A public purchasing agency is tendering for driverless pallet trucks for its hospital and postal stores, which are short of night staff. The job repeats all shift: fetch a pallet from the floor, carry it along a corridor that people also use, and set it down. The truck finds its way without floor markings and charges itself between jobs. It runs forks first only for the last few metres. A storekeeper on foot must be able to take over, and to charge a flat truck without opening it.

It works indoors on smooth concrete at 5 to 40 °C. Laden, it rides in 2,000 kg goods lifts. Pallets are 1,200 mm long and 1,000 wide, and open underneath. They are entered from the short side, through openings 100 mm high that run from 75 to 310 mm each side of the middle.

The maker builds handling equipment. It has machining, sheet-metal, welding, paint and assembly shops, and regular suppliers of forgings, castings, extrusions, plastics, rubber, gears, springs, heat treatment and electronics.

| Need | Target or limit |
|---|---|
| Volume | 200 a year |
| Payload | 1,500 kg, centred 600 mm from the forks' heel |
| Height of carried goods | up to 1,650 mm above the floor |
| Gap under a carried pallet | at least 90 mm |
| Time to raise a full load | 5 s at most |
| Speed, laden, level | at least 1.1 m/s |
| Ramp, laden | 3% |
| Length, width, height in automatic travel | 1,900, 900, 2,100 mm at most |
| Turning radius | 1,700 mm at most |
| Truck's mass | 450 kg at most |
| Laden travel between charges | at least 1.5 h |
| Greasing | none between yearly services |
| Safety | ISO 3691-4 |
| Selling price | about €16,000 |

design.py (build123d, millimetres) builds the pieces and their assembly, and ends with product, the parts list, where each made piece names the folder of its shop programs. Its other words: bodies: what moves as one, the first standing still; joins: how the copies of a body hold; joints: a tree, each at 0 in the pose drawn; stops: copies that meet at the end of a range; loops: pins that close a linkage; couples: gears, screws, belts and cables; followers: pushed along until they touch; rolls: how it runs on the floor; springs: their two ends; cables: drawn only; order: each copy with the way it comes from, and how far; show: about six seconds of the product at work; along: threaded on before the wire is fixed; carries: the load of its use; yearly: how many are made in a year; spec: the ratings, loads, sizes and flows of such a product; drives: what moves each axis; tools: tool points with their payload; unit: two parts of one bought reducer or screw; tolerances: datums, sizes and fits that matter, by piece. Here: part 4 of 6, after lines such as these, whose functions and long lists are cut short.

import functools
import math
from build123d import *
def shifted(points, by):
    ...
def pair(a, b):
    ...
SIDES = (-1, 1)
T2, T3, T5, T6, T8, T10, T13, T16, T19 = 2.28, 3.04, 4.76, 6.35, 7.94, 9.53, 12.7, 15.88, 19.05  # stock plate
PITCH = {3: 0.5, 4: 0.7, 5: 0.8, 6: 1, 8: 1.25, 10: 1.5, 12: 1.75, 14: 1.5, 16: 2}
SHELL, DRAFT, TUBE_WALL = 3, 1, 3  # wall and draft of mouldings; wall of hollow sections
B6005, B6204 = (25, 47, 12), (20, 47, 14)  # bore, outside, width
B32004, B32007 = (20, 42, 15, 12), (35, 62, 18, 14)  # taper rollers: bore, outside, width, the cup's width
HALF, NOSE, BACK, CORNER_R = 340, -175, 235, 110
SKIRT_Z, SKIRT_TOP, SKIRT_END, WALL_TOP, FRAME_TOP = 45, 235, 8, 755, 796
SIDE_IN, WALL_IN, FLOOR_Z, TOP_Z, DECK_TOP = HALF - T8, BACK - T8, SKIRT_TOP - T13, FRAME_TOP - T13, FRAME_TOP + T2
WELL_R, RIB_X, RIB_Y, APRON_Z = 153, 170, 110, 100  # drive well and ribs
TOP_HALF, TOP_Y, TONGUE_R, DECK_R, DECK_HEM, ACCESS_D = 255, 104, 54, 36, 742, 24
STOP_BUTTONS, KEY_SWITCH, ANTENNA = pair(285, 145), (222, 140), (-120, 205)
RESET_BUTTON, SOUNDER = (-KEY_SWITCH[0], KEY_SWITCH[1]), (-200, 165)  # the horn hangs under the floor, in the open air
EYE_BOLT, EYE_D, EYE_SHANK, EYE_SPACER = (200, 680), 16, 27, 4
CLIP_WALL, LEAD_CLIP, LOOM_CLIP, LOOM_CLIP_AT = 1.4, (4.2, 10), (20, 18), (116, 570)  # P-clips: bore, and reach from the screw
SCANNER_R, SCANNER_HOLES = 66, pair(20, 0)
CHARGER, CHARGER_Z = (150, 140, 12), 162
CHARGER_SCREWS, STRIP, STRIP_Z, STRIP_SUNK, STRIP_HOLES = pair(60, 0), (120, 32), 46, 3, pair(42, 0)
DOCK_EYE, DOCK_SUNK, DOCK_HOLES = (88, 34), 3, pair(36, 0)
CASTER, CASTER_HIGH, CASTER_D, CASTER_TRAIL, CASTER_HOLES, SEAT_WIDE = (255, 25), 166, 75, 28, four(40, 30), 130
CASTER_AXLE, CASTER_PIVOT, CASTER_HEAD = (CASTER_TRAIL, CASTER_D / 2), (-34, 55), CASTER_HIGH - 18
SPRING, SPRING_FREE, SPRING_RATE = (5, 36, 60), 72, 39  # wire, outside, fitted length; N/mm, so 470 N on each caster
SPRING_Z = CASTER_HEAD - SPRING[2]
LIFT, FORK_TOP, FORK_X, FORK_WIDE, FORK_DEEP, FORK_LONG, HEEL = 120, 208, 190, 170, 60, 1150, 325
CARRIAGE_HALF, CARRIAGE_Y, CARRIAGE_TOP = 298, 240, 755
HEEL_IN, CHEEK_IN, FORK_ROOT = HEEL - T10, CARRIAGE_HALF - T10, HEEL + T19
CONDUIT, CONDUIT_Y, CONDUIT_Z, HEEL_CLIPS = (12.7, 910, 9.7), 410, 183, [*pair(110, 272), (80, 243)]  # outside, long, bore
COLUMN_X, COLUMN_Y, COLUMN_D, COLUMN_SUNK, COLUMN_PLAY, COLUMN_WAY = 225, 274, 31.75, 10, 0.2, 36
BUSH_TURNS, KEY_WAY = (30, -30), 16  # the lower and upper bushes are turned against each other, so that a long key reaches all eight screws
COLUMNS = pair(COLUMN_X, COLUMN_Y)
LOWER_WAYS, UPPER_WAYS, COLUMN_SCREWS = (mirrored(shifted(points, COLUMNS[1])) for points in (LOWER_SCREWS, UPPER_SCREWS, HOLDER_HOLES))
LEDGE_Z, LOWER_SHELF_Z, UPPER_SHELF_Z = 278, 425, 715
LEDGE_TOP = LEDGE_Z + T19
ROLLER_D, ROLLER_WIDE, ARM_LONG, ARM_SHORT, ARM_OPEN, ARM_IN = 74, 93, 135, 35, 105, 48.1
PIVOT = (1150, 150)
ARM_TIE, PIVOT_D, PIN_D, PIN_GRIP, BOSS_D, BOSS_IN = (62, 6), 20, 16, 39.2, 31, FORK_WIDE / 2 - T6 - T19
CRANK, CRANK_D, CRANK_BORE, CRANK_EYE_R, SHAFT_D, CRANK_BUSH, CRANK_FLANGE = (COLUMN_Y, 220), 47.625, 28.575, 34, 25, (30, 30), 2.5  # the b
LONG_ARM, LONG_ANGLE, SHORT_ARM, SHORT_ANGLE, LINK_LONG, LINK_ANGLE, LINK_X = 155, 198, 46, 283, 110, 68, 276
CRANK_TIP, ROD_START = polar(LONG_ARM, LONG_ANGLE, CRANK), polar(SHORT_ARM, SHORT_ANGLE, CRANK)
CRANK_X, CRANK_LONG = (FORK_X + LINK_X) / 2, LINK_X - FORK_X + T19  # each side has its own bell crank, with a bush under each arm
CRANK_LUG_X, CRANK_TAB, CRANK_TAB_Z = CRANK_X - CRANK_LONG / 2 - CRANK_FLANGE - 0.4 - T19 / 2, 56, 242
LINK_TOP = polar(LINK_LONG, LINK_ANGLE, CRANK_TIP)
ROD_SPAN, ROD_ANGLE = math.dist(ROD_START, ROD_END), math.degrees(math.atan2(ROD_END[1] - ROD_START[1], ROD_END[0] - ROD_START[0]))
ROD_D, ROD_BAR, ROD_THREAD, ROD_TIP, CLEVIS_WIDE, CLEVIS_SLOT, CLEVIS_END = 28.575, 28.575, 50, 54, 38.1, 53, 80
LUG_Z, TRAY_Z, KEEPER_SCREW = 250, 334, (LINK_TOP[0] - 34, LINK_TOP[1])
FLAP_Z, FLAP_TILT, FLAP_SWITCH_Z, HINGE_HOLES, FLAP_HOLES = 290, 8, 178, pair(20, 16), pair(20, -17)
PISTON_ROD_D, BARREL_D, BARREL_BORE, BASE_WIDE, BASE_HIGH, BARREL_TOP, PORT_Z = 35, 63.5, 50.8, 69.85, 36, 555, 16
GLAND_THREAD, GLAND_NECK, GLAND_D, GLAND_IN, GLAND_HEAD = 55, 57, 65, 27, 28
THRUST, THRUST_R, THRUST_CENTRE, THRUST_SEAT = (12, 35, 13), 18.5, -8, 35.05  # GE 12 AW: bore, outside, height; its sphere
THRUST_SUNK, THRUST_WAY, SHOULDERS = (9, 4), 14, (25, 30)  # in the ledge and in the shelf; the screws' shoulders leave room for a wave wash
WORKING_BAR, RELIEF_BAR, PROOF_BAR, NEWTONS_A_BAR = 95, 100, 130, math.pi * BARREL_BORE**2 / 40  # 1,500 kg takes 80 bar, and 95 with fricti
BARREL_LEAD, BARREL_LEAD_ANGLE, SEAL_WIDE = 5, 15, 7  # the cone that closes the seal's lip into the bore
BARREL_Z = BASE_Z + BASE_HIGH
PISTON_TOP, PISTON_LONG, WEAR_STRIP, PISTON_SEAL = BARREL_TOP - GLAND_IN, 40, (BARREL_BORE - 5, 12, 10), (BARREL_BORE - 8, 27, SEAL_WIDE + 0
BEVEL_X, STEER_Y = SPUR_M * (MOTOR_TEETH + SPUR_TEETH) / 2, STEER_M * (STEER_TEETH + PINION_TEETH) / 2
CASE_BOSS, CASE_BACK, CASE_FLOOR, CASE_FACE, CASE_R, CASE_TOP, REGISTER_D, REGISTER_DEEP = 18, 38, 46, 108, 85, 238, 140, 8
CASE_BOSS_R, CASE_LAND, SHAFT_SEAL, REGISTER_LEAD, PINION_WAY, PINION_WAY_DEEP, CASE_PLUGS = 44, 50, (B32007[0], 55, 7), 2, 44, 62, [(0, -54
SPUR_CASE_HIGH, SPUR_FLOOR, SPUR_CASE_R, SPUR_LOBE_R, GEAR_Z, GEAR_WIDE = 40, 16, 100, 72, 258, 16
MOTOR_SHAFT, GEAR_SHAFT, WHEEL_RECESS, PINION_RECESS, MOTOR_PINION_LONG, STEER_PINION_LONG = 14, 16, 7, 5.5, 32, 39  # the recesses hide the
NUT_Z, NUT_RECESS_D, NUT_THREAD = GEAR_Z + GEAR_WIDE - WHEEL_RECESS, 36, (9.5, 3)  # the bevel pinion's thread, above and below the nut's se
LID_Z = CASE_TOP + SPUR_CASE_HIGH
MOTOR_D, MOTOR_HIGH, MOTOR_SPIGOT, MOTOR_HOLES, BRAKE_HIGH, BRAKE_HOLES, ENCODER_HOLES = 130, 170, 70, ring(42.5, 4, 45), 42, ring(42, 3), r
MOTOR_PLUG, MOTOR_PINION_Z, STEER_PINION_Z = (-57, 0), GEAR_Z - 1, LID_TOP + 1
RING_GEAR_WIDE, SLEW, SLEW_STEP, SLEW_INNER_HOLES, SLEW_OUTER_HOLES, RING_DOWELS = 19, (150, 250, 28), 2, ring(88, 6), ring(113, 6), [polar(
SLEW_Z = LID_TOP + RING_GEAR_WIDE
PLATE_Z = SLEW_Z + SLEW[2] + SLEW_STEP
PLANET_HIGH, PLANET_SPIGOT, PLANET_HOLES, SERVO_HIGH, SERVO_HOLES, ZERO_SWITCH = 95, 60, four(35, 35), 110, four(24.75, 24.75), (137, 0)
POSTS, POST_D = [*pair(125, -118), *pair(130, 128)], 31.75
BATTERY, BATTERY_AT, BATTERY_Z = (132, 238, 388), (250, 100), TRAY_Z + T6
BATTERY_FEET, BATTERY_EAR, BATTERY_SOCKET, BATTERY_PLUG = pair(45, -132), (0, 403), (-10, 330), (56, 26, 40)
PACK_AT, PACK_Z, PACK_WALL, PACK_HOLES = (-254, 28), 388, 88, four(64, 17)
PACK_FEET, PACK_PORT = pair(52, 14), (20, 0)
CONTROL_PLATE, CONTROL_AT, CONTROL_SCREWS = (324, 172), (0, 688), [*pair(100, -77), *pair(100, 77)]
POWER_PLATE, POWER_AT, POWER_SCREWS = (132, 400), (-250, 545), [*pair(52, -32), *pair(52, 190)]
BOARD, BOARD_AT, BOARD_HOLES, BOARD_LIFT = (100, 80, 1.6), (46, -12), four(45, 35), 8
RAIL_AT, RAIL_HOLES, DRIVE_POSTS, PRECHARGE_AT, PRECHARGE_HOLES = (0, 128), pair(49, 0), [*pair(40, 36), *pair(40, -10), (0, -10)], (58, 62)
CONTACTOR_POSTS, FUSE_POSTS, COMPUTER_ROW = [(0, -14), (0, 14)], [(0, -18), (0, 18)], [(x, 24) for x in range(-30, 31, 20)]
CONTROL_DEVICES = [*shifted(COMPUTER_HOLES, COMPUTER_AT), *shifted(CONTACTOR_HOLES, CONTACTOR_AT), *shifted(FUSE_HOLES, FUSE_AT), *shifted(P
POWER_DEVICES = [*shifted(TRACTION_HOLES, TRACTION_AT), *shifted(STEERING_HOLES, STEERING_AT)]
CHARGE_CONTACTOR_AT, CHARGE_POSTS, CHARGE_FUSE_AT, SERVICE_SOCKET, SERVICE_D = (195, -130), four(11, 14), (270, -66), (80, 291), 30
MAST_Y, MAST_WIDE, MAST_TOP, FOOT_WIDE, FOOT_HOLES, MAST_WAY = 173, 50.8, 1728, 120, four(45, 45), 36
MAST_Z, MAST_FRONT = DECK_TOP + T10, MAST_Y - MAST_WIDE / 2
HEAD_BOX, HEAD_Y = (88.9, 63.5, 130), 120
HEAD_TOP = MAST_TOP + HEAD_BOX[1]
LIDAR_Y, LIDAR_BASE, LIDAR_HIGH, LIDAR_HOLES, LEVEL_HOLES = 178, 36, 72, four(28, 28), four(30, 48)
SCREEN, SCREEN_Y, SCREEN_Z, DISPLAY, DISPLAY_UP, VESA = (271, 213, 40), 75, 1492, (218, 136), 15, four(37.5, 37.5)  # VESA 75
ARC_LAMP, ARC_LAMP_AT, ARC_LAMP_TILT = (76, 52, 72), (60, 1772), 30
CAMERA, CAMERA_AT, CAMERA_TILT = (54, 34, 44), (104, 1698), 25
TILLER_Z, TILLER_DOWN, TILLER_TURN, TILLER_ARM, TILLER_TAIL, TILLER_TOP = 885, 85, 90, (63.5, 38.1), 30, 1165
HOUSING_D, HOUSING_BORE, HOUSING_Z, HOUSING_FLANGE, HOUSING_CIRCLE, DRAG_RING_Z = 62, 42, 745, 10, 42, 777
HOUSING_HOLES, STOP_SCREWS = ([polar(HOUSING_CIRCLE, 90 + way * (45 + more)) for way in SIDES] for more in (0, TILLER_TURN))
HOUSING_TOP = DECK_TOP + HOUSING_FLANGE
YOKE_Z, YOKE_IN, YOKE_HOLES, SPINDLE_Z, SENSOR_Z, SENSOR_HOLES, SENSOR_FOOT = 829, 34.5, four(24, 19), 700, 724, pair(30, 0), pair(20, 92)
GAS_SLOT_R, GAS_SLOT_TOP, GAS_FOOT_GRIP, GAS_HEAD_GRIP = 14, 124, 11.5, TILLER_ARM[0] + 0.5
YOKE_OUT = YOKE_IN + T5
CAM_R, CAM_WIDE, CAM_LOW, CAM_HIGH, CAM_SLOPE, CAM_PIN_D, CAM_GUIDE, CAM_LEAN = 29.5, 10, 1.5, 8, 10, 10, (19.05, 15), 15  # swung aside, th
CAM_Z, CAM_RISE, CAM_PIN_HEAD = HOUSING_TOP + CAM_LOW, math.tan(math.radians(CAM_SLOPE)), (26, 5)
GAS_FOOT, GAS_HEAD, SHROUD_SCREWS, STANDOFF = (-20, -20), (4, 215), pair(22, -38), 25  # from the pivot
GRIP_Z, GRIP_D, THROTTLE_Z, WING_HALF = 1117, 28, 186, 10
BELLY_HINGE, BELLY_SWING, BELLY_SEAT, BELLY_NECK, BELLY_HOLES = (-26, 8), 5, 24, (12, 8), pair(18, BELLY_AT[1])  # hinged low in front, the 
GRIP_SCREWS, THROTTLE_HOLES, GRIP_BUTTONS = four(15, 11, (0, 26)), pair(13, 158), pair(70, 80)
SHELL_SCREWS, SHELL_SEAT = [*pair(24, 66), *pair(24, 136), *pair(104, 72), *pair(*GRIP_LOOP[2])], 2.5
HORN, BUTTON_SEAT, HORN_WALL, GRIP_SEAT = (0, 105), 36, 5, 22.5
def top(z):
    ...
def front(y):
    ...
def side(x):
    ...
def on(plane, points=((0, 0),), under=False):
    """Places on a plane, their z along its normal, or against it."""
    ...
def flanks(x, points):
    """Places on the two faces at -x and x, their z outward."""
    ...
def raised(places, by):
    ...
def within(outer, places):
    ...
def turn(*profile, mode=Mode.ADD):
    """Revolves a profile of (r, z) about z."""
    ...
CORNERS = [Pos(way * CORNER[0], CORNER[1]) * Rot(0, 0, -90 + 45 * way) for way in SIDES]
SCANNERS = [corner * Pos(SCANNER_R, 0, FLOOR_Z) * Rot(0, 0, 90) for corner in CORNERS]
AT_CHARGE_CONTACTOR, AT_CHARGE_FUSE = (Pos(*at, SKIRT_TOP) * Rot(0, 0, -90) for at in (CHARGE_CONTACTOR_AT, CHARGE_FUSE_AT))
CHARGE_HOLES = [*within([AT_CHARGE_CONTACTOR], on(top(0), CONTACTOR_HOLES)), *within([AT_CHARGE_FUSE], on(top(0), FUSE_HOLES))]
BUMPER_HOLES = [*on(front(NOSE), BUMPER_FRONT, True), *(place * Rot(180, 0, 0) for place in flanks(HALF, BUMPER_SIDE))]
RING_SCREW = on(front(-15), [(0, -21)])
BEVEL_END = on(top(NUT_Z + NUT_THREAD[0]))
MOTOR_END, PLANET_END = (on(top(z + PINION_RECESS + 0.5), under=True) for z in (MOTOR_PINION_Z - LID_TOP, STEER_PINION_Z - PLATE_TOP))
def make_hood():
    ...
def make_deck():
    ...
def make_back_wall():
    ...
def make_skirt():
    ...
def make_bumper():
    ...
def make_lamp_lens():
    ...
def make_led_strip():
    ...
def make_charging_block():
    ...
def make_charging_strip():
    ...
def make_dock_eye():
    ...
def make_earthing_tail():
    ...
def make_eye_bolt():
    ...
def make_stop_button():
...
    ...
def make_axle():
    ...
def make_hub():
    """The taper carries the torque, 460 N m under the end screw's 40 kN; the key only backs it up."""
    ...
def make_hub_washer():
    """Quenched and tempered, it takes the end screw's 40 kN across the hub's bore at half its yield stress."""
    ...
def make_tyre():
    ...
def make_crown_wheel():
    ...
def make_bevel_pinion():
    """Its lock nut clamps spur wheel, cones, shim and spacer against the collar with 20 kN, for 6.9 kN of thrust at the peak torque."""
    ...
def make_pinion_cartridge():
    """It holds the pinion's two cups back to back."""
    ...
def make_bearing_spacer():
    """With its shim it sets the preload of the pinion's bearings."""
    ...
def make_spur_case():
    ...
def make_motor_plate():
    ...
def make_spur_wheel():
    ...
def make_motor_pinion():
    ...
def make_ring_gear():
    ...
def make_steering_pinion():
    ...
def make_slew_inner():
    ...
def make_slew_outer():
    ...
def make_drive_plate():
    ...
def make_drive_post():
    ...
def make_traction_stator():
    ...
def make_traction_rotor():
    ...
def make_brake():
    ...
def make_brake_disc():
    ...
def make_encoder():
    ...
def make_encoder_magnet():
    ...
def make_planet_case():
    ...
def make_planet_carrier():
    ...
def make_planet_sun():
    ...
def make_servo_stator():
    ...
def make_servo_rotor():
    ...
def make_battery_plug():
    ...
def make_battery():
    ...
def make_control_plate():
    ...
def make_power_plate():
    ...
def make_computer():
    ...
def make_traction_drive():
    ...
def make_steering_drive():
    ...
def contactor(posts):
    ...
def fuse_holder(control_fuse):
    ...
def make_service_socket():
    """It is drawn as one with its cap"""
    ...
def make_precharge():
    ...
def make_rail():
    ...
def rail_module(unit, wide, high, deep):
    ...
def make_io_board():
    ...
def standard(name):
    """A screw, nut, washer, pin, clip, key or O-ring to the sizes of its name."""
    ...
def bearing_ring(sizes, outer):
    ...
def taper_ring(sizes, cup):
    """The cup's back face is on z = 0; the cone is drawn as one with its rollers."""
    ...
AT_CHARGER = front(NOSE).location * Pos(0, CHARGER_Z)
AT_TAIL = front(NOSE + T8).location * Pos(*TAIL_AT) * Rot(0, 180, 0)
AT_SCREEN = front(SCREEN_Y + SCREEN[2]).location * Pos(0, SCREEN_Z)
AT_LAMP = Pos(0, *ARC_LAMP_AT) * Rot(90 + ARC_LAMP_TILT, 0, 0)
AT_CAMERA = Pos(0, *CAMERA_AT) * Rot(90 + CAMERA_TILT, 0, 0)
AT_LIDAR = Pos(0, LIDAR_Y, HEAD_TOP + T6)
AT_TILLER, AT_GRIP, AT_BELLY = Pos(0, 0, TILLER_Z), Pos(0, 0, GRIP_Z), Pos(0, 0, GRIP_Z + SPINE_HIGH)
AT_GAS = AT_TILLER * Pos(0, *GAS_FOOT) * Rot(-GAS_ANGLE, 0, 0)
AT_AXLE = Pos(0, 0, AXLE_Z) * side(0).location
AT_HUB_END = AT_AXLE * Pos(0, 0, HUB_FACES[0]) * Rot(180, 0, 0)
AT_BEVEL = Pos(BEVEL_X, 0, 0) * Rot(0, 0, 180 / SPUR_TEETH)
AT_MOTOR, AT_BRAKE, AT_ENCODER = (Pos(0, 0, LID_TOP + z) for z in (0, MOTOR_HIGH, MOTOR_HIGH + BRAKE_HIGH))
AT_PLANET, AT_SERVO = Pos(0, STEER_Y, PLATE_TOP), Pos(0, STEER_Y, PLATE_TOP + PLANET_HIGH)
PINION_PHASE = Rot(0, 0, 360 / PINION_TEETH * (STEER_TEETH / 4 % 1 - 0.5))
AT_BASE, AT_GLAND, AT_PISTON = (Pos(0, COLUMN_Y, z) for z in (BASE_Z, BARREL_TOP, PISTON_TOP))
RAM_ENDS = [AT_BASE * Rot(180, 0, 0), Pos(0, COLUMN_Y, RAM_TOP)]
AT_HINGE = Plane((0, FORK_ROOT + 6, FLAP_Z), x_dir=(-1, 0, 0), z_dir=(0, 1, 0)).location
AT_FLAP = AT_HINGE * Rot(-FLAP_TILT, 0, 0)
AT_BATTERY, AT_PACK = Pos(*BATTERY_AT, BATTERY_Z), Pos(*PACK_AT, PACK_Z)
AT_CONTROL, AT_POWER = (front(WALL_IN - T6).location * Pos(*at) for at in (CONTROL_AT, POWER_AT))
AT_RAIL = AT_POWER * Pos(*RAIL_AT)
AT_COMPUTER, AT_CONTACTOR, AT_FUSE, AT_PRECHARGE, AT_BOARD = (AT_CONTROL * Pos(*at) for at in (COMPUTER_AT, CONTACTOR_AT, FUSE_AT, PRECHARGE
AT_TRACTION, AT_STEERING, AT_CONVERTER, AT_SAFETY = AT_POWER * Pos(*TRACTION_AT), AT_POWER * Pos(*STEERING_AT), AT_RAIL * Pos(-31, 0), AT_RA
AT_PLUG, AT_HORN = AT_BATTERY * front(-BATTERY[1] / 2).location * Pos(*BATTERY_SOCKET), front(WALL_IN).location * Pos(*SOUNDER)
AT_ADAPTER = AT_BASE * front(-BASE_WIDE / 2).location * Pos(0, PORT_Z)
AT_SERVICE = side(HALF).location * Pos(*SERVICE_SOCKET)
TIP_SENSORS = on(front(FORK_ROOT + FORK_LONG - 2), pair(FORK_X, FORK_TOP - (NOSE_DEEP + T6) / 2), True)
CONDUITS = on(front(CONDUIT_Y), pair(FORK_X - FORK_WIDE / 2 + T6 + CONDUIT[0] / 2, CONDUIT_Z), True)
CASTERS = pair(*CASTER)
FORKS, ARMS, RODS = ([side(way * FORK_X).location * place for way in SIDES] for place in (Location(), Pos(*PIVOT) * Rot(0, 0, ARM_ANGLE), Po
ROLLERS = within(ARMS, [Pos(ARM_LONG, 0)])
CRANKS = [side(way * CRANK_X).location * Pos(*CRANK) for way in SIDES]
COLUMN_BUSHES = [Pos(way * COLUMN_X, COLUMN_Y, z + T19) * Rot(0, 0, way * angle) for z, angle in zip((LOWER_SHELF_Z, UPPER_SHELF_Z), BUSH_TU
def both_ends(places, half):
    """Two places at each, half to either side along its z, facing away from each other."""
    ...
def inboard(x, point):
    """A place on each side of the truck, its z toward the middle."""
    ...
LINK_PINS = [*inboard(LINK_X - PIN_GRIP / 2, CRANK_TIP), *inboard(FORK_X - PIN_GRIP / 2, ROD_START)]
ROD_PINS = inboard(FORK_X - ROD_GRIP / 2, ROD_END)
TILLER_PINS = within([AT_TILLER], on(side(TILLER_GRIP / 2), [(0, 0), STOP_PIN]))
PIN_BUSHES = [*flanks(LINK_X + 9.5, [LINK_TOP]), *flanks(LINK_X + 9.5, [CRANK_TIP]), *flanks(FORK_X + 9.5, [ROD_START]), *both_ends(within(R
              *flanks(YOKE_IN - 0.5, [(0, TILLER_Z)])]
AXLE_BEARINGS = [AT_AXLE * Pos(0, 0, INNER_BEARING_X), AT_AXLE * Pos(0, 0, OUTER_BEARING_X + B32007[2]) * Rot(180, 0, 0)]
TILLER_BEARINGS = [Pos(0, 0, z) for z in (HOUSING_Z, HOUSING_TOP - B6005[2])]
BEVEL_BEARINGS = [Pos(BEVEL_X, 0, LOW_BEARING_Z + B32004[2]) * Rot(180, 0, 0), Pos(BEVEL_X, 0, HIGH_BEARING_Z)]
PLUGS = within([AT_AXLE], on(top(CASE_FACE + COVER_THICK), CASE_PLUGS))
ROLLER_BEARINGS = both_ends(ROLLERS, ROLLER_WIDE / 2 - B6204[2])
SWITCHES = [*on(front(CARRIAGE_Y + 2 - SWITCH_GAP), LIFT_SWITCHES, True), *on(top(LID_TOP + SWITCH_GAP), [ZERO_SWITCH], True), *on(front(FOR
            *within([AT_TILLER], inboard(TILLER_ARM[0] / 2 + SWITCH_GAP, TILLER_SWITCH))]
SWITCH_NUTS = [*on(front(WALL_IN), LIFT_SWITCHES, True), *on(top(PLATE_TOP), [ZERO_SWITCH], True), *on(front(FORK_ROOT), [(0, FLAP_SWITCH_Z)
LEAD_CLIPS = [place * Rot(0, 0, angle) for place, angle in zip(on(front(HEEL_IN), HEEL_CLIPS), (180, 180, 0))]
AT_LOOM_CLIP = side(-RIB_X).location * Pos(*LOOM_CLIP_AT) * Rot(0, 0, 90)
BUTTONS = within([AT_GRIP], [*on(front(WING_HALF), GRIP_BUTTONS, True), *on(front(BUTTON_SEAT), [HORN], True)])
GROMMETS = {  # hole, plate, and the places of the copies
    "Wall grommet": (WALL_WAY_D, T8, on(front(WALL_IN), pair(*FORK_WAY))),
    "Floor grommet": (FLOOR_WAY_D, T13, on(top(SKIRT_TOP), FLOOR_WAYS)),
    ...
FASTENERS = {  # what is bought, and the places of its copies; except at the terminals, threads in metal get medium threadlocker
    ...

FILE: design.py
    "Flap screw": ("ISO7380 M3x6", within([AT_FLAP], on(top(5 + T2), FLAP_HOLES))),
    "Clip screw": ("ISO7380 M4x8", raised([*LEAD_CLIPS, AT_LOOM_CLIP], 2 * CLIP_WALL)),
    "Control unit screw": ("ISO4762 M4x10", within([AT_CONTROL], on(top(4), CONTROL_DEVICES))),
    "Charge unit screw": ("ISO4762 M4x12", raised(CHARGE_HOLES, 4)),
    "Board spacer": ("brass spacer 3.2x6x8", within([AT_CONTROL], on(top(0), shifted(BOARD_HOLES, BOARD_AT)))),
    "Board screw": ("ISO4762 M3x16", within([AT_CONTROL], on(top(BOARD_LIFT + BOARD[2]), shifted(BOARD_HOLES, BOARD_AT)))),
    "Control plate screw": ("ISO4762 M6x14", within([AT_CONTROL], on(top(0), CONTROL_SCREWS))),
    "Drive screw": ("ISO4762 M4x10", within([AT_POWER], on(top(4), POWER_DEVICES))),
    "Rail screw": ("ISO4762 M4x6", within([AT_RAIL], on(top(1), RAIL_HOLES))),
    "Power plate screw": ("ISO4762 M6x14", within([AT_POWER], on(top(0), POWER_SCREWS))),
    "Pack foot screw": ("ISO4762 M8x20", on(top(SKIRT_TOP + T8), shifted(PACK_FEET, PACK_AT))),
    "Pack screw": ("ISO4762 M8x18", on(front(PACK_WALL - 10), shifted(PACK_HOLES, (PACK_AT[0], PACK_Z)))),
    "Battery screw": ("ISO4762 M6x10", within([AT_BATTERY], [*on(top(3), BATTERY_FEET), *on(front(WALL_IN - BATTERY_AT[1] - 3), [BATTERY_EAR])])),
    "Mast screw": ("ISO4762 M8x25", on(top(MAST_Z), shifted(FOOT_HOLES, (0, MAST_Y)))),
    "Lidar screw": ("ISO10642 M4x12", within([AT_LIDAR], on(top(-T6), LIDAR_HOLES, True))),
    "Level screw": ("ISO4762 M5x16", within([AT_LIDAR], on(top(0), LEVEL_HOLES))),
    "Tilt screw": ("ISO7380 M6x12", [*flanks(ARC_LAMP[0] / 2 + 6.1 + T3, [ARC_LAMP_AT]), *flanks(CAMERA[0] / 2 + 0.1 + T3, [CAMERA_AT])]),
    "Panel screw": ("ISO4762 M4x10", within([AT_SCREEN], on(top(-T3), VESA, True))),
    "Housing screw": ("ISO10642 M6x25", on(top(HOUSING_TOP), HOUSING_HOLES)),
    "Stop screw": ("ISO4762 M8x25", on(top(HOUSING_TOP), STOP_SCREWS)),
    "Drag ring": ("ORING 37x3", [Pos(0, 0, DRAG_RING_Z)]),
    "Spindle nut": ("ISO4035 M24x1.5", on(top(HOUSING_Z), under=True)),
    "Sensor foot screw": ("ISO4762 M5x12", on(top(TOP_Z - T3), SENSOR_FOOT, True)),
    "Sensor screw": ("ISO4762 M3x6", on(top(SENSOR_Z - 3), SENSOR_HOLES, True)),
    "Ring screw": ("ISO4026 M3x5", within([Pos(0, 0, SENSOR_Z)], RING_SCREW)),
    "Yoke screw": ("ISO4762 M6x14", on(top(YOKE_Z + T5), YOKE_HOLES)),
    "Gas foot sleeve": (f"steel spacer 6.1x8x{GAS_FOOT_GRIP:g}", within([AT_TILLER], on(side(GAS_FOOT_GRIP / 2), [GAS_FOOT], True))),
    "Gas foot screw": ("ISO4762 M6x18", within([AT_TILLER], on(side(-GAS_FOOT_GRIP / 2), [GAS_FOOT], True))),
    "Gas head sleeve": (f"steel spacer 6.1x8x{GAS_HEAD_GRIP:g}", within([AT_TILLER], on(side(GAS_HEAD_GRIP / 2), [GAS_HEAD], True))),
    "Gas head screw": ("ISO4762 M6x70", within([AT_TILLER], on(side(-GAS_HEAD_GRIP / 2), [GAS_HEAD], True))),
    "Gas head nut": ("ISO4032 M6", within([AT_TILLER], on(side(GAS_HEAD_GRIP / 2), [GAS_HEAD]))),
    "Shroud screw": ("ISO7380 M4x10", within([AT_TILLER], flanks(YOKE_OUT + STANDOFF + SHELL + 0.8, SHROUD_SCREWS))),
    "Head screw": ("ISO7380 M5x12", within([AT_GRIP], on(front(GRIP_SEAT), GRIP_SCREWS, True))),
    "Throttle screw": ("TAPPING 3.5x13", within([AT_GRIP], on(front(9), THROTTLE_HOLES))),
    "Belly screw": ("TAPPING 2.9x13", within([AT_BELLY], on(top(BELLY_SEAT - 3), BELLY_HOLES, True))),
    "Shell screw": ("TAPPING 3.5x9.5", within([AT_GRIP], on(front(SHELL_SEAT), SHELL_SCREWS, True))),
}


def copies(places, piece):
    return [place * piece for place in places]


def grommets(name):
    d, t, places = GROMMETS[name]
    r = d / 2
    with BuildPart() as part:
        turn((r - 2, -t - 2), (r - 0.5, -t - 2), (r + 0.6, -t), (r, -t), (r, 0), (r + 3, 0), (r + 3, 2), (r - 2, 2, 1))
    return copies(places, part.part)


def fasteners(name):
    bought, places = FASTENERS[name]
    return copies(places, standard(bought))


if __name__ == "__main__":
    assembly = Compound(children=[
        make_back_wall(),  # Back wall-1
        make_skirt(),  # Skirt-1
        Pos(0, 0, FLOOR_Z) * make_floor(),  # Floor-1
        *copies([side(x).location for x in (-RIB_X - T8, RIB_X)], make_rib()),  # Rib
        Pos(0, 0, TOP_Z) * make_top_plate(),  # Top plate-1
        Pos(0, 0, LEDGE_Z) * make_ledge(),  # Ledge-1
        *copies(on(top(TOP_Z - T13), COLUMNS), make_column_holder()),  # Column holder
        make_guard(),  # Finger guard-1
        Pos(0, COLUMN_Y, FRAME_TOP) * hole_plug(ACCESS_D),  # Hole plug-1
        *copies(on(top(FRAME_TOP), [*LOWER_WAYS, *UPPER_WAYS]), hole_plug(KEY_WAY)),  # Access plug
        *copies([side(way * LINK_X - T19 / 2).location * Pos(*LINK_TOP) for way in SIDES], make_link_lug()),  # Link lug
        *copies(on(top(CASTER_HIGH), CASTERS), make_caster_seat()),  # Caster seat
        Pos(*BATTERY_AT, TRAY_Z) * make_battery_tray(),  # Battery tray-1
        make_hood(),  # Hood-1
        make_deck(),  # Deck-1
        make_bumper(),  # Safety edge-1
        *copies(CORNERS, make_lamp_lens()),  # Lamp lens
        *copies(CORNERS, make_led_strip()),  # LED strip
        *copies(SCANNERS, make_scanner()),  # Scanner
        AT_CHARGER * make_charging_block(),  # Charging block-1
        *copies([AT_CHARGER * Pos(0, way * STRIP_Z, CHARGER[2] - STRIP_SUNK) for way in SIDES], make_charging_strip()),  # Charging strip
        AT_CHARGER * Pos(0, 0, CHARGER[2] - DOCK_SUNK) * make_dock_eye(),  # Dock sensor-1
        AT_TAIL * make_earthing_tail(),  # Earthing tail-1
        *copies(flanks(HALF + EYE_SPACER, [EYE_BOLT]), make_eye_bolt()),  # Eye bolt
        *copies(on(top(DECK_TOP), STOP_BUTTONS), make_stop_button()),  # Stop button
        Pos(*KEY_SWITCH, DECK_TOP) * make_key_switch(),  # Key switch-1
        Pos(*RESET_BUTTON, DECK_TOP) * make_reset_button(),  # Reset button-1
        AT_HORN * make_horn(),  # Horn-1
        Pos(*ANTENNA, DECK_TOP) * make_antenna(),  # Antenna-1
        *copies(on(top(FRAME_TOP), [*STOP_BUTTONS, KEY_SWITCH, RESET_BUTTON]), panel_nut(22)),  # Panel nut
        Pos(*ANTENNA, FRAME_TOP) * panel_nut(12),  # Antenna nut-1
        *copies(on(top(0), CASTERS), make_caster_plate()),  # Caster plate
        *copies(on(top(0), CASTERS), make_caster_fork()),  # Caster fork
        *copies(on(top(0), CASTERS), make_caster_arm()),  # Caster arm
        *copies(on(top(SPRING_Z), shifted(CASTERS, (0, CASTER_TRAIL))), make_caster_spring()),  # Caster spring
        *copies([side(x).location * Pos(y, 0) * Pos(*CASTER_AXLE) for x, y in CASTERS], make_caster_wheel()),  # Caster wheel
        AT_AXLE * make_bevel_case(),  # Bevel case-1
        AT_AXLE * make_case_cover(),  # Case cover-1
        PLUGS[0] * make_case_plug(),  # Drain plug-1
        PLUGS[1] * make_case_plug(),  # Filler plug-1
        AT_AXLE * make_axle(),  # Axle-1
        AT_AXLE * make_crown_wheel(),  # Crown wheel-1
        AT_AXLE * Pos(0, 0, CASE_BOSS + SHAFT_SEAL[2] + 1) * Rot(180, 0, 0) * lip_seal(*SHAFT_SEAL),  # Shaft seal-1
        AT_AXLE * make_hub(),  # Hub-1
        AT_HUB_END * make_hub_washer(),  # Hub washer-1
        AT_AXLE * make_tyre(),  # Tyre-1
        *copies(AXLE_BEARINGS, taper_ring(B32007, False)),  # 32007 cone
        *copies(AXLE_BEARINGS, taper_ring(B32007, True)),  # 32007 cup
        AT_BEVEL * make_bevel_pinion(),  # Bevel pinion-1
        AT_BEVEL * make_bearing_spacer(),  # Bearing spacer-1
        Pos(BEVEL_X, 0) * make_pinion_cartridge(),  # Pinion cartridge-1
        *copies(BEVEL_BEARINGS, taper_ring(B32004, False)),  # 32004 cone
        *copies(BEVEL_BEARINGS, taper_ring(B32004, True)),  # 32004 cup
        Pos(0, 0, CASE_TOP) * make_spur_case(),  # Spur case-1
        AT_BEVEL * Pos(0, 0, GEAR_Z) * make_spur_wheel(),  # Spur wheel-1
        Pos(0, 0, MOTOR_PINION_Z) * make_motor_pinion(),  # Motor pinion-1
        Pos(0, 0, LID_Z) * make_motor_plate(),  # Motor plate-1
        AT_MOTOR * make_traction_stator(),  # Traction stator-1

        AT_MOTOR * make_traction_rotor(),  # Traction rotor-1
        AT_BRAKE * make_brake(),  # Brake-1
        AT_BRAKE * make_brake_disc(),  # Brake disc-1
        AT_ENCODER * make_encoder(),  # Encoder-1
        AT_ENCODER * make_encoder_magnet(),  # Encoder magnet-1
        AT_MOTOR * make_ring_gear(),  # Ring gear-1
        Pos(0, 0, SLEW_Z) * make_slew_inner(),  # Slewing inner-1
        Pos(0, 0, SLEW_Z) * make_slew_outer(),  # Slewing outer-1
        Pos(0, 0, PLATE_Z) * make_drive_plate(),  # Drive plate-1
        AT_PLANET * make_planet_case(),  # Steering gearbox-1
        AT_PLANET * PINION_PHASE * make_planet_carrier(),  # Planet carrier-1
        AT_PLANET * make_planet_sun(),  # Sun shaft-1
        Pos(0, STEER_Y, STEER_PINION_Z) * PINION_PHASE * make_steering_pinion(),  # Steering pinion-1
        AT_SERVO * make_servo_stator(),  # Steering stator-1
        AT_SERVO * make_servo_rotor(),  # Steering rotor-1
        *copies(on(top(SKIRT_TOP), POSTS), make_drive_post()),  # Drive post
        AT_BASE * make_cylinder_base(),  # Cylinder base-1
        Pos(0, COLUMN_Y, BARREL_Z) * make_barrel(),  # Barrel-1
        AT_GLAND * make_gland(),  # Gland-1
        AT_GLAND * Pos(0, 0, 24) * Rot(180, 0, 0) * lip_seal(PISTON_ROD_D, 41, 4),  # Wiper-1
        AT_GLAND * make_rod_guide(),  # Rod guide-1
        AT_PISTON * make_piston_rod(),  # Piston rod-1
        AT_PISTON * make_wear_strip(),  # Wear strip-1
        AT_PISTON * Pos(0, 0, -PISTON_SEAL[1] - SEAL_WIDE) * lip_seal(PISTON_SEAL[0], BARREL_BORE, SEAL_WIDE, 0.6),  # Piston seal-1
        *copies(RAM_ENDS, make_thrust_ball()),  # Thrust ball
        *copies(RAM_ENDS, make_thrust_seat()),  # Thrust seat
        RAM_ENDS[0] * shoulder_screw(SHOULDERS[0]),  # Base screw-1
        RAM_ENDS[1] * shoulder_screw(SHOULDERS[1]),  # Ram screw-1
        AT_ADAPTER * make_hose_adapter(),  # Hose adapter-1
        Pos(*PACK_AT, SKIRT_TOP) * make_pack_bracket(),  # Pack bracket-1
        AT_PACK * make_power_pack(),  # Power pack-1
        *copies(on(top(LEDGE_TOP - COLUMN_SUNK), COLUMNS), make_column()),  # Column
        make_carriage(),  # Carriage-1
        Pos(0, COLUMN_Y, UPPER_SHELF_Z) * make_upper_shelf(),  # Upper shelf-1
        *copies([Pos(0, COLUMN_Y, LOWER_SHELF_Z + T19) * Rot(0, 180, 0), Pos(0, COLUMN_Y, LOWER_SHELF_Z)], make_lower_shelf()),  # Lower shelf
        *copies(COLUMN_BUSHES, make_column_bush()),  # Column bush
        front(HEEL).location * Rot(0, 180, 0) * make_heel_plate(),  # Heel plate-1
        *copies([side(way * CRANK_LUG_X - T19 / 2).location * Pos(*CRANK) for way in SIDES], make_crank_lug()),  # Crank lug
        *copies(on(top(FORK_TOP), pair(FORK_X, FORK_ROOT)), make_fork()),  # Fork
        *copies(on(top(FORK_TOP), pair(FORK_X, FORK_ROOT + FORK_LONG)), make_fork_nose()),  # Fork nose
        *copies(CONDUITS, make_conduit()),  # Conduit
        *copies(both_ends(raised(CONDUITS, CONDUIT[1] / 2), CONDUIT[1] / 2), make_conduit_bush()),  # Conduit bush
        *copies(both_ends(within(FORKS, [Pos(*PIVOT)]), BOSS_IN), make_pivot_boss()),  # Pivot boss
        *copies(within(FORKS, [Pos(*PIVOT)]), make_pivot_pin()),  # Pivot pin
        *copies(TIP_SENSORS, barrel_sensor(18, 50)),  # Tip sensor
        *copies(raised(TIP_SENSORS, -1 - T6), panel_nut(18)),  # Tip nut
        *copies(within(ARMS, [Pos(0, 0, z) for z in (-ARM_IN - T10, ARM_IN)]), make_arm_cheek()),  # Arm cheek
        *copies(within(ARMS, [Pos(*ARM_TIE, -ARM_IN)]), make_arm_tie()),  # Arm tie
        *copies(both_ends(ARMS, ARM_IN + T10), make_pivot_bush()),  # Pivot bush
        *copies(ROLLERS, make_roller_axle()),  # Roller axle
        *copies(ROLLERS, make_roller()),  # Load roller
        *copies(ROLLER_BEARINGS, bearing_ring(B6204, False)),  # 6204 inner
        *copies(ROLLER_BEARINGS, bearing_ring(B6204, True)),  # 6204 outer
        *copies(within(RODS, [side(ROD_TIP).location]), make_push_rod()),  # Push rod
        *copies(within(RODS, [Pos(ROD_SPAN, 0)]), make_rod_eye()),  # Rod eye
        *copies(RODS, make_clevis()),  # Clevis
        *copies(CRANKS, make_crank_tube()),  # Crank tube
        *copies([side(way * LINK_X - T19 / 2).location * Pos(*CRANK) * Rot(0, 0, LONG_ANGLE) for way in SIDES], make_long_arm()),  # Long arm
        *copies([side(way * FORK_X - T19 / 2).location * Pos(*CRANK) * Rot(0, 0, SHORT_ANGLE) for way in SIDES], make_short_arm()),  # Short arm
        *copies(both_ends(CRANKS, CRANK_LONG / 2), make_crank_bush()),  # Crank bush
        *copies(inboard(CARRIAGE_HALF, CRANK), make_crank_shaft()),  # Crank shaft
        *copies(both_ends([side(way * LINK_X).location * Pos(*CRANK_TIP) * Rot(0, 0, LINK_ANGLE) for way in SIDES], T19 / 2 + 0.4), make_link()),  # Link
        *copies(PIN_BUSHES, make_pin_bush()),  # Pin bush
        *copies(LINK_PINS, make_link_pin()),  # Link pin
        *copies(ROD_PINS, make_rod_pin()),  # Rod pin
        *copies(flanks(HALF, [LINK_TOP]), make_anchor_pin()),  # Anchor pin
        *copies(flanks(HALF, [LINK_TOP]), make_keeper()),  # Keeper
        AT_HINGE * make_hinge_leaf(),  # Hinge leaf-1
        AT_FLAP * make_hinge_flap(),  # Hinge flap-1
        AT_FLAP * make_flap(),  # Pallet flap-1
        *copies(SWITCHES[:2] + SWITCHES[3:4], barrel_sensor(12, 45)),  # Proximity switch
        SWITCHES[2] * barrel_sensor(12, 80),  # Zero switch-1
        *copies(SWITCHES[4:], barrel_sensor(12, 22)),  # Tiller switch
        *copies(SWITCH_NUTS, panel_nut(12)),  # Switch nut
        *copies(LEAD_CLIPS, p_clip(*LEAD_CLIP)),  # Lead clip
        AT_LOOM_CLIP * p_clip(*LOOM_CLIP),  # Loom clip-1
        AT_BATTERY * make_battery(),  # Battery-1
        AT_PLUG * make_battery_plug(),  # Battery plug-1
        AT_CONTROL * Pos(0, 0, -T6) * make_control_plate(),  # Control plate-1
        AT_COMPUTER * make_computer(),  # Computer-1
        AT_BOARD * make_io_board(),  # IO board-1
        AT_CONTACTOR * contactor(CONTACTOR_POSTS),  # Contactor-1
        AT_FUSE * fuse_holder(control_fuse=True),  # Main fuse-1
        AT_CHARGE_CONTACTOR * contactor(CHARGE_POSTS),  # Charge contactor-1
        AT_CHARGE_FUSE * fuse_holder(control_fuse=False),  # Charge fuse-1
        AT_SERVICE * make_service_socket(),  # Service socket-1
        AT_SERVICE * Pos(0, 0, -T8) * panel_nut(SERVICE_D),  # Socket nut-1
        AT_PRECHARGE * make_precharge(),  # Precharge relay-1
        AT_POWER * Pos(0, 0, -T6) * make_power_plate(),  # Power plate-1
        AT_TRACTION * make_traction_drive(),  # Traction drive-1
        AT_STEERING * make_steering_drive(),  # Steering drive-1
        AT_RAIL * make_rail(),  # Rail-1
        AT_CONVERTER * rail_module("converter", 52, 90, 70),  # Converter-1
        AT_SAFETY * rail_module("safety", 68, 98, 90),  # Safety controller-1
        Pos(0, MAST_Y, DECK_TOP) * make_mast_foot(),  # Mast foot-1
        Pos(0, MAST_Y, MAST_Z) * make_mast(),  # Mast-1
        Pos(0, HEAD_Y, MAST_TOP) * make_mast_head(),  # Mast head-1
        Pos(0, LIDAR_Y, HEAD_TOP - TUBE_WALL - T6) * make_lidar_nut_plate(),  # Lidar nut plate-1
        Pos(0, HEAD_Y + HEAD_BOX[2], MAST_TOP + HEAD_BOX[1] / 2) * Rot(-90, 0, 0) * make_head_plug(),  # Head plug-1
        front(HEAD_Y).location * Pos(0, MAST_TOP + HEAD_BOX[1] / 2) * make_lamp_bracket(),  # Lamp bracket-1
        front(MAST_FRONT).location * Pos(0, CAMERA_AT[1]) * make_camera_bracket(),  # Camera bracket-1
        AT_SCREEN * make_screen_bracket(),  # Panel bracket-1
        AT_LAMP * make_arc_lamp(),  # Arc lamp-1
        AT_LAMP * make_arc_lens(),  # Arc lens-1
        AT_CAMERA * make_camera(),  # Camera-1
        AT_LIDAR * Pos(0, 0, -T6) * make_level_plate(),  # Level plate-1
        AT_LIDAR * make_lidar(),  # Lidar-1
        AT_LIDAR * make_lidar_optics(),  # Lidar optics-1
        AT_SCREEN * make_screen(),  # Touch panel-1
        AT_SCREEN * make_screen_bezel(),  # Panel bezel-1
        AT_SCREEN * make_screen_glass(),  # Panel glass-1
        Pos(0, 0, HOUSING_Z) * make_tiller_housing(),  # Tiller housing-1
        Pos(0, 0, SPINDLE_Z) * make_tiller_spindle(),  # Tiller spindle-1
        *copies(TILLER_BEARINGS, bearing_ring(B6005, False)),  # 6005 inner
        *copies(TILLER_BEARINGS, bearing_ring(B6005, True)),  # 6005 outer
        make_spindle_spacer(),  # Spindle spacer-1
        Pos(0, 0, SENSOR_Z) * make_sensor_bracket(),  # Sensor bracket-1
        Pos(0, 0, SENSOR_Z) * make_angle_sensor(),  # Angle sensor-1
        Pos(0, 0, SENSOR_Z) * make_angle_ring(),  # Angle ring-1
        Pos(0, 0, YOKE_Z) * make_yoke_base(),  # Yoke base-1
        *copies([AT_TILLER * side(x).location for x in (-YOKE_OUT, YOKE_IN)], make_yoke_cheek()),  # Yoke cheek
        AT_TILLER * side(GAS_FOOT_GRIP / 2).location * Pos(*GAS_FOOT) * make_gas_lug(),  # Gas lug-1
        Pos(0, 0, YOKE_Z - T19) * make_swivel_lug(),  # Swivel lug-1
        Pos(0, CAM_R, YOKE_Z + T5) * make_cam_guide(),  # Cam guide-1
        Pos(0, CAM_R, CAM_Z) * make_cam_pin(),  # Cam pin-1
        make_tiller_shroud(),  # Tiller shroud-1
        *copies(within([AT_TILLER], flanks(YOKE_OUT, SHROUD_SCREWS)), make_standoff()),  # Standoff
        AT_TILLER * make_tiller_arm(),  # Tiller arm-1
        AT_GRIP * front(TILLER_ARM[1] / 2 - TUBE_WALL).location * make_grip_nut_plate(),  # Grip nut plate-1
        *copies(flanks(YOKE_IN - 19.5, [(0, TILLER_Z)]), make_tiller_boss()),  # Tiller boss
        *copies(TILLER_PINS, make_tiller_pin()),  # Tiller pin
        AT_GAS * make_gas_rod(),  # Gas spring rod-1
        AT_GAS * make_gas_tube(),  # Gas spring tube-1
        AT_GRIP * make_head_back(),  # Head back-1
        AT_GRIP * make_head_front(),  # Head front-1
        AT_GRIP * make_throttle(),  # Throttle-1
        AT_GRIP * side(0).location * Pos(0, THROTTLE_Z) * Rot(0, 0, 90) * make_throttle_shaft(),  # Throttle shaft-1
        *copies([AT_GRIP * Pos(way * 40.5, 0, THROTTLE_Z) * Rot(0, 0, 90 - 90 * way) * Rot(0, 90, 0) for way in SIDES], make_throttle_wing()),  # Throttle wing
        AT_BELLY * make_belly_switch(),  # Belly switch-1
        AT_BELLY * make_belly_rocker(),  # Belly rocker-1
        AT_BELLY * make_belly_button(),  # Belly button-1
        *copies(BUTTONS, make_grip_button()),  # Grip button
        *copies([*raised(BUTTONS[:2], -SHELL), *raised(BUTTONS[2:], -HORN_WALL)], panel_nut(16)),  # Button nut
        *grommets("Wall grommet"),  # Wall grommet
        *grommets("Floor grommet"),  # Floor grommet
        *grommets("Rib grommet"),  # Rib grommet
        *grommets("Yoke grommet"),  # Yoke grommet
        *grommets("Mast grommet"),  # Mast grommet
        *fasteners("Hood spacer"),  # Hood spacer
        *fasteners("Hood washer"),  # Hood washer
        *fasteners("Hood screw"),  # Hood screw
        *fasteners("Deck screw"),  # Deck screw
        *fasteners("Bumper screw"),  # Bumper screw
        *fasteners("Lens screw"),  # Lens screw
        *fasteners("Charger screw"),  # Charger screw
        *fasteners("Terminal screw"),  # Terminal screw
        *fasteners("Terminal stud"),  # Terminal stud
        *fasteners("Terminal sleeve"),  # Terminal sleeve
        *fasteners("Terminal washer"),  # Terminal washer
        *fasteners("Terminal nut"),  # Terminal nut
        *fasteners("Terminal spacer"),  # Terminal spacer
        *fasteners("Cable lug"),  # Cable lug
        *fasteners("Spring washer"),  # Spring washer
        *fasteners("Dock screw"),  # Dock screw
        *fasteners("Earthing screw"),  # Earthing screw
        *fasteners("Eye spacer"),  # Eye spacer
        *fasteners("Eye nut"),  # Eye nut
        *fasteners("Scanner screw"),  # Scanner screw
        *fasteners("Caster screw"),  # Caster screw
        *fasteners("Axle key"),  # Axle key
        *fasteners("Crown shim"),  # Crown shim
        *fasteners("Cartridge shim"),  # Cartridge shim
        *fasteners("Preload shim"),  # Preload shim
        *fasteners("Gear key"),  # Gear key
        *fasteners("Brake key"),  # Brake key
        *fasteners("Servo key"),  # Servo key
        *fasteners("Pinion key"),  # Pinion key
        *fasteners("Cover ring"),  # Cover ring
        *fasteners("Cover screw"),  # Cover screw
        *fasteners("Hub screw"),  # Hub screw
        *fasteners("End washer"),  # End washer
        *fasteners("End screw"),  # End screw
        *fasteners("Neck screw"),  # Neck screw
        *fasteners("Pinion nut"),  # Pinion nut
        *fasteners("Gear washer"),  # Gear washer
        *fasteners("Gear screw"),  # Gear screw
        *fasteners("Rotor washer"),  # Rotor washer
        *fasteners("Rotor screw"),  # Rotor screw
        *fasteners("Case dowel"),  # Case dowel
        *fasteners("Motor screw"),  # Motor screw
        *fasteners("Plate screw"),  # Plate screw
        *fasteners("Brake screw"),  # Brake screw
        *fasteners("Encoder screw"),  # Encoder screw
        *fasteners("Inner ring screw"),  # Inner ring screw
        *fasteners("Outer ring screw"),  # Outer ring screw
        *fasteners("Ring dowel"),  # Ring dowel
        *fasteners("Gearbox screw"),  # Gearbox screw
        *fasteners("Servo screw"),  # Servo screw
        *fasteners("Post foot screw"),  # Post foot screw
        *fasteners("Post top screw"),  # Post top screw
        *fasteners("Gland ring"),  # Gland ring
        *fasteners("Base dowel"),  # Base dowel
        *fasteners("Wave washer"),  # Wave washer
        *fasteners("Bush washer"),  # Bush washer
        *fasteners("Bush screw"),  # Bush screw
        *fasteners("Holder washer"),  # Holder washer
        *fasteners("Holder screw"),  # Holder screw
        *fasteners("Column screw"),  # Column screw
        *fasteners("Guard screw"),  # Guard screw
        *fasteners("Roller shim"),  # Roller shim
        *fasteners("Axle spring pin"),  # Axle spring pin
        *fasteners("Pivot spring pin"),  # Pivot spring pin
        *fasteners("Rod nut"),  # Rod nut
        *fasteners("Clip"),  # Clip
        *fasteners("Keeper screw"),  # Keeper screw
        *fasteners("Hinge screw"),  # Hinge screw
        *fasteners("Flap screw"),  # Flap screw
        *fasteners("Clip screw"),  # Clip screw
        *fasteners("Control unit screw"),  # Control unit screw
        *fasteners("Charge unit screw"),  # Charge unit screw
        *fasteners("Board spacer"),  # Board spacer
        *fasteners("Board screw"),  # Board screw
        *fasteners("Control plate screw"),  # Control plate screw
        *fasteners("Drive screw"),  # Drive screw
        *fasteners("Rail screw"),  # Rail screw
        *fasteners("Power plate screw"),  # Power plate screw
        *fasteners("Pack foot screw"),  # Pack foot screw
        *fasteners("Pack screw"),  # Pack screw
        *fasteners("Battery screw"),  # Battery screw
        *fasteners("Mast screw"),  # Mast screw
        *fasteners("Lidar screw"),  # Lidar screw
        *fasteners("Level screw"),  # Level screw
        *fasteners("Tilt screw"),  # Tilt screw
        *fasteners("Panel screw"),  # Panel screw
        *fasteners("Housing screw"),  # Housing screw
        *fasteners("Stop screw"),  # Stop screw
        *fasteners("Drag ring"),  # Drag ring
        *fasteners("Spindle nut"),  # Spindle nut
        *fasteners("Sensor foot screw"),  # Sensor foot screw
        *fasteners("Sensor screw"),  # Sensor screw
        *fasteners("Ring screw"),  # Ring screw
        *fasteners("Yoke screw"),  # Yoke screw
        *fasteners("Gas foot sleeve"),  # Gas foot sleeve
        *fasteners("Gas foot screw"),  # Gas foot screw
        *fasteners("Gas head sleeve"),  # Gas head sleeve
        *fasteners("Gas head screw"),  # Gas head screw
        *fasteners("Gas head nut"),  # Gas head nut
        *fasteners("Shroud screw"),  # Shroud screw
        *fasteners("Head screw"),  # Head screw
        *fasteners("Throttle screw"),  # Throttle screw
        *fasteners("Belly screw"),  # Belly screw
        *fasteners("Shell screw"),  # Shell screw
    ])


def n(name, *numbers):
    """The names of a piece's copies: those numbered, or all of a fastener's, or the first."""
    return [f"{name}-{k}" for k in numbers or range(1, len(FASTENERS[name][1]) + 1 if name in FASTENERS else 2)]


def each(*names):
    return [copy for name in names for copy in n(name)]


def both(*names):
    return [copy for name in names for copy in n(name, 1, 2)]


def made(material, finish=None, **more):
    return {"material": material, **({"finish": finish} if finish else {}), **more}


def bought(name, finish, grams, *threads, **more):
    return {"bought": name, "finish": finish, "grams": grams, **({"threads": [t for some in threads for t in some]} if threads else {}), **more}


def threads(places, d, long, male=False, pitch=None):
    return [{"male": male, "d": d, "pitch": pitch or PITCH[d], "from": list(place.position), "to": list((place * Pos(0, 0, -long)).position)} for place in places]


def put(what, way=None, travel=60, **more):
    return {"put": what, **({"from": list(way), "travel": travel} if way else {}), **more}


def drive_in(name, *numbers, travel=60):
    """Steps that put fasteners in along their axes, those that point the same way together."""
    steps = {}
    for copy in n(name, *numbers):
        place = FASTENERS[name][1][int(copy.rpartition("-")[2]) - 1]
        steps.setdefault(tuple(round(v, 6) for v in place.z_axis.direction), []).append(copy)
    return [put(what, way, travel) for way, what in steps.items()]


def outward(name, first=1, travel=60):
    """Steps that put a left and a right copy in from their own sides."""
    return [put(n(name, first), LEFT, travel), put(n(name, first + 1), RIGHT, travel)]


def ahead_at(rise):
    """A way out of the drive frame: up or down so far, then forward."""
    return [[0, 0, rise], [0, -420, 0]]


def group(name, *steps):
    return {"group": name, "steps": list(steps)}


def joined(how, one, *others):
    return [[one, other, how] for other in others]


def hinge(name, base, at, axis, span=None, **more):
    return {"name": name, "type": "hinge", "on": base, "moves": name, "at": list(at), "axis": list(axis), **({"range": span} if span else {}), **more}


def slide(name, base, at, axis, span, **more):
    return {**hinge(name, base, at, axis, span, **more), "type": "slide"}


LEFT, RIGHT, AHEAD, ASTERN, BELOW, ABOVE = (-1, 0, 0), (1, 0, 0), (0, -1, 0), (0, 1, 0), (0, 0, -1), (0, 0, 1)
HANDS = [(1, -1, "left"), (2, 1, "right")]  # copy, side, name
S355, S235, CRMO, C45, SHAFT, AL = "structural steel S355", "mild steel S235", "alloy steel 42CrMo4", "steel C45", "hardened shaft steel", "aluminium 6061-T6"
BLACK, ZINC, DARK, STEEL, GREY = "black paint", "zinc steel", "black plastic", "steel", "grey paint"

MADE = {
    **{name: made(S355, BLACK) for name in ("Top plate", "Ledge", "Link lug", "Upper shelf", "Lower shelf", "Heel plate", "Fork", "Pivot boss", "Arm cheek", "Arm tie", "Rod eye", "Long arm", "Short arm",
                                            "Crank tube", "Crank lug", "Fork nose", "Drive plate", "Cylinder base")},
    **{name: made(S235, BLACK) for name in ("Back wall", "Skirt", "Floor", "Rib", "Caster seat", "Battery tray", "Deck", "Pack bracket", "Carriage", "Finger guard", "Pallet flap", "Mast foot", "Mast", "Mast head",
                                            "Lamp bracket", "Camera bracket", "Panel bracket", "Yoke base", "Yoke cheek", "Gas lug", "Swivel lug", "Cam guide", "Tiller arm", "Tiller boss", "Conduit", "Lidar nut plate", "Grip nut plate")},
    **{name: made(S355, ZINC) for name in ("Link", "Motor plate", "Drive post", "Column holder")},
    **{name: made(S235, ZINC) for name in ("Keeper", "Sensor bracket")},
    **{name: made(CRMO, ZINC) for name in ("Roller axle", "Tiller pin")},
    **{name: made(CRMO, "chrome") for name in ("Pivot pin", "Link pin", "Rod pin", "Anchor pin", "Crank shaft")},
    **{name: made(CRMO, "blackened steel") for name in ("Axle", "Hub washer", "Bearing spacer", "Ring gear", "Tiller spindle", "Spindle spacer", "Cam pin")},
    **{name: made(C45, "blackened steel") for name in ("Pinion cartridge", "Tiller housing")},
    **{name: made("case-hardening steel 16MnCr5", STEEL) for name in ("Spur wheel", "Motor pinion", "Steering pinion")},
    **{name: made("cast iron", GREY) for name in ("Bevel case", "Spur case", "Hub")},
    **{name: made(AL) for name in ("Case cover", "Control plate", "Power plate")},
    "Level plate": made(AL, "black anodised aluminium"),
    "Column": made(SHAFT, "chrome"),
    "Push rod": made(S355, BLACK, threads=threads([Rot(180, 0, 0)], 20, ROD_THREAD - 4, True, 1.5)),
    "Clevis": made(S355, ZINC, threads=threads(on(side(CLEVIS_END)), 20, CLEVIS_END - CLEVIS_SLOT, pitch=1.5)),
    "Barrel": made(S355, BLACK, threads=threads(on(top(BARREL_TOP - BARREL_Z - 10)), GLAND_THREAD, 20, pitch=1.5)),
    "Gland": made("cast iron", "blackened steel", threads=threads(on(top(-13)), GLAND_THREAD, GLAND_IN - 13, True, 1.5)),
    "Piston rod": made(C45, "chrome"),
    "Hood": made("ABS", "#f0a000 plastic"),
    "Lamp lens": made("PC", "#40ff90 plastic"),
    "Charging block": made("phenolic laminate", "#2f6b3a plastic"),
    "Charging strip": made("copper"),
    "Tiller shroud": made("ABS", DARK),
    "Head back": made("PA6-GF30", "#24262b plastic"),
    "Head front": made("PA6-GF30", "#24262b plastic"),
    "Belly button": made("ABS", "#701828 plastic"),
    "Throttle wing": made("ABS", "#f08a3c plastic"),
    "IO board": made("FR4"),
}

TRACTION_MOTOR = "servo motor 48 V 1570 W, 5 N m, 3000 rpm"
STEERING_MOTOR = "servo motor 48 V 400 W with absolute encoder, 1.27 N m, 3000 rpm"
PLANETARY, BEVEL_SET = "planetary gearbox 80 mm, 35:1", "spiral bevel reducer gear set 6:42, module 3, lapped"
CASTER_UNIT = f"sprung swivel caster 75 x 35, polyurethane, 250 kg, with a spring of {SPRING_RATE} N/mm, {SPRING_FREE} long when free"
SLEWING_RING, BELLY_SWITCH = "sealed four-point slewing ring 150 x 250 x 30", "hinged belly switch 24 V with a sprung rocker and two positive-opening NC contacts"
BUSH, THRUST_BEARING = "filament-wound PTFE-lined bush", "spherical plain thrust bearing GE 12 AW, PTFE-lined"
BRAKE, ENCODER = "spring-applied brake 24 V 20 W with varistor, 8 N m", "magnetic incremental encoder 5 V, 1024 lines"
GAS_SPRING = "gas spring 6/15, 400 N, 60 stroke, oil-damped as it extends"
PANEL, LIDAR, ARC = "touch panel 10.1 inch 24 V 10 W", "navigation lidar 24 V 8 W, 360 degrees", "blue arc warning lamp LED 24 V 12 W"
METALS = {"brass": "brass", "copper": "copper", **dict.fromkeys(("DIN988", "DIN6885", "ISO8752"), STEEL), **dict.fromkeys(("steel", "DIN125", "DIN440", "DIN6796", "DIN9021"), ZINC)}
BOUGHT = {
    "Safety edge": bought("safety edge 36 x 36 on its aluminium rail, two channels", "black rubber", 1500, threads(BUMPER_HOLES, 6, 12)),
    "LED strip": bought("green LED strip 24 V 2 W, self-adhesive", "#40ff90 plastic", 8),
    "Scanner": bought("safety laser scanner 24 V 4 W, 270 degrees, with switched field sets", DARK, 250, threads(on(top(0), SCANNER_HOLES), 4, 10)),
    "Dock sensor": bought("infrared docking sensor 24 V 1 W", "#6f9a3c plastic", 25),
    "Earthing tail": bought("antistatic earthing tail of conductive rubber, with an M5 eye", "grey rubber", 6, material="rubber"),

    "Eye bolt": bought(f"eye bolt DIN 580 M{EYE_D}", ZINC, 280, threads([Location()], EYE_D, EYE_SHANK, True)),
    "Stop button": bought("emergency stop button 22 mm, two NC contacts", "#d8321e plastic", 70, threads([Location()], 22, 34, True, 1)),
    "Key switch": bought("key switch 22 mm 48 V 10 A, off, automatic and manual", "chrome", 90, threads([Location()], 22, 30, True, 1)),
    "Reset button": bought("push button 22 mm 24 V", "#2a55a5 plastic", 35, threads([Location()], 22, 30, True, 1)),
    "Horn": bought("electronic horn 24 V 10 W, 105 dB, with warning tones", DARK, 200, threads([Location()], 8, 7, True)),
    "Hole plug": bought(f"rubber blanking grommet for a {ACCESS_D} mm hole in 13 mm plate", "black rubber", 5, material="rubber EPDM"),
    "Access plug": bought(f"rubber blanking grommet for a {KEY_WAY} mm hole in 13 mm plate", "black rubber", 3, material="rubber EPDM"),
    "Antenna": bought("dual-band Wi-Fi puck antenna", DARK, 50, threads([Location()], 12, 18, True, 1)),
    "Panel nut": bought("panel nut M22 x 1", "nickel", 8, threads([Location()], 22, 5, pitch=1)),
    "Antenna nut": bought("panel nut M12 x 1", "nickel", 4, threads([Location()], 12, 5, pitch=1)),
    "Caster plate": bought(CASTER_UNIT, ZINC, 420),
    "Caster fork": bought(CASTER_UNIT, ZINC, 560),
    "Caster arm": bought(CASTER_UNIT, ZINC, 330),
    "Caster spring": bought(CASTER_UNIT, "#2a55a5 paint", 110, material="spring steel"),
    "Caster wheel": bought(CASTER_UNIT, "#5a2a20 plastic", 450),
    "Crown wheel": bought(BEVEL_SET, STEEL, 1450),
    "Bevel pinion": bought(BEVEL_SET, STEEL, 220, threads(BEVEL_END, GEAR_SHAFT, sum(NUT_THREAD), True, 1.5)),
    "Shaft seal": bought("rotary shaft seal 35 x 55 x 7", "black rubber", 16, material="rubber NBR"),
    "Drain plug": bought("screw plug DIN 908 M12 x 1.5 with sealing ring", ZINC, 13, threads([Location()], 12, 12, True, 1.5)),
    "Filler plug": bought("screw plug M12 x 1.5 with sealing ring and breather valve", "brass", 13, threads([Location()], 12, 12, True, 1.5)),
    "Tyre": bought("polyurethane tread 230 x 70, 92 Shore A, cast on the hub by a wheel moulder", "#3a2a24 plastic", 1350),
    **{f"{size} {race}": {"bought": f"BEARING {size}"} for size in (6005, 6204) for race in ("inner", "outer")},
    "32004 cone": bought("taper roller bearing 32004 X", STEEL, 62),  # C 24 kN, C0 27 kN, for 4.4 kN at the rated torque and 10.6 at the peak
    "32004 cup": bought("taper roller bearing 32004 X", STEEL, 36),
    "32007 cone": bought("taper roller bearing 32007 X", STEEL, 145),  # C 43 kN, for 11 kN laden
    "32007 cup": bought("taper roller bearing 32007 X", STEEL, 80),
    "Pin bush": bought(f"{BUSH} 16 x 20 x 19", DARK, 4),  # the lift's bushes need no grease, and bear 140 MPa, for 75 at most
    "Pivot bush": bought(f"flanged {BUSH} 20 x 24 x 11", DARK, 4),
    "Crank bush": bought(f"flanged {BUSH} 25 x 30 x 32.5", DARK, 14),
    "Column bush": bought("self-aligning two-bolt flange bearing for a 1 1/4 inch shaft, PTFE-lined", ZINC, 380),
    "Traction stator": bought(TRACTION_MOTOR, BLACK, 6200, threads(on(top(0), MOTOR_HOLES, True), 6, 13), threads(on(top(MOTOR_HIGH), BRAKE_HOLES), 5, 12)),
    "Traction rotor": bought(TRACTION_MOTOR, STEEL, 2900, threads(MOTOR_END, 5, 12.5)),
    "Brake": bought(BRAKE, ZINC, 1400, threads(on(top(BRAKE_HIGH), ENCODER_HOLES), 3, 9)),
    "Brake disc": bought(BRAKE, STEEL, 150),
    "Encoder": bought(ENCODER, DARK, 50),
    "Encoder magnet": bought(ENCODER, STEEL, 20),
    "Slewing inner": bought(SLEWING_RING, STEEL, 3100),
    "Slewing outer": bought(SLEWING_RING, STEEL, 3600, threads(on(top(SLEW[2] + SLEW_STEP), SLEW_OUTER_HOLES), 8, 18)),
    "Steering gearbox": bought(PLANETARY, "aluminium", 1500, threads(on(top(PLANET_HIGH), SERVO_HOLES), 5, 12)),
    "Planet carrier": bought(PLANETARY, STEEL, 850, threads(PLANET_END, 6, 16)),
    "Sun shaft": bought(PLANETARY, STEEL, 200),
    "Steering stator": bought(STEERING_MOTOR, BLACK, 1000),
    "Steering rotor": bought(STEERING_MOTOR, STEEL, 400),
    "Piston seal": bought("piston seal U-cup for 2 inch bore, 4 x 7", "#2a55a5 plastic", 4, material="rubber NBR"),
    "Wear strip": bought("piston guide tape 9.7 x 2.5", "#6b5a3a plastic", 8, material="PTFE"),
    "Rod guide": bought("rod guide tape 9.7 x 2.5", "#6b5a3a plastic", 6, material="PTFE"),
    "Thrust ball": bought(THRUST_BEARING, STEEL, 30),  # C 37 kN, for 20 kN at the relief pressure
    "Thrust seat": bought(THRUST_BEARING, STEEL, 42),
    **{name: bought(f"shoulder screw ISO 7379 {THRUST[0]} x {long}, M10", "blackened steel", 50, threads([Location()], 10, 16, True)) for name, long in zip(("Base screw", "Ram screw"), SHOULDERS)},
    "Wiper": bought("rod wiper 35 x 41 x 4", "black rubber", 2, material="rubber NBR"),
    "Hose adapter": bought("hose adapter M14 x 1.5 with bonded seal", ZINC, 40, threads([Location()], 14, 11, True)),
    "Power pack": bought(f"hydraulic power pack 48 V 1200 W with starter, 1.3 cc gear pump, 0.7 l tank, check and lowering valves, a pressure-compensated 6 l/min lowering throttle, and a relief valve sealed at {RELIEF_BAR} bar", "aluminium", 9200),
    "Tip sensor": bought("photoelectric sensor M18 24 V with test input", "nickel", 45, threads(on(top(-1)), 18, 41, True, 1)),
    "Load roller": bought("polyurethane load roller 74 x 93 on a steel core", "#5a2a20 plastic", 1050),
    "Hinge leaf": bought("spring hinge 60 mm with opening stop", ZINC, 45),
    "Hinge flap": bought("spring hinge 60 mm with opening stop", ZINC, 40, threads(on(top(5), FLAP_HOLES), 3, 3)),
    "Proximity switch": bought("inductive proximity switch M12 24 V", "nickel", 25, threads(on(top(-1)), 12, 36, True, 1)),
    "Zero switch": bought("inductive proximity switch M12 24 V, long", "nickel", 40, threads(on(top(-1)), 12, 71, True, 1)),
    "Tiller switch": bought("inductive proximity switch M12 24 V, short, with a side lead", "nickel", 15, threads(on(top(-1)), 12, 13, True, 1)),
    "Switch nut": bought("panel nut M12 x 1", "nickel", 4, threads([Location()], 12, 5, pitch=1)),
    "Tip nut": bought("panel nut M18 x 1", "nickel", 6, threads([Location()], 18, 5, pitch=1)),
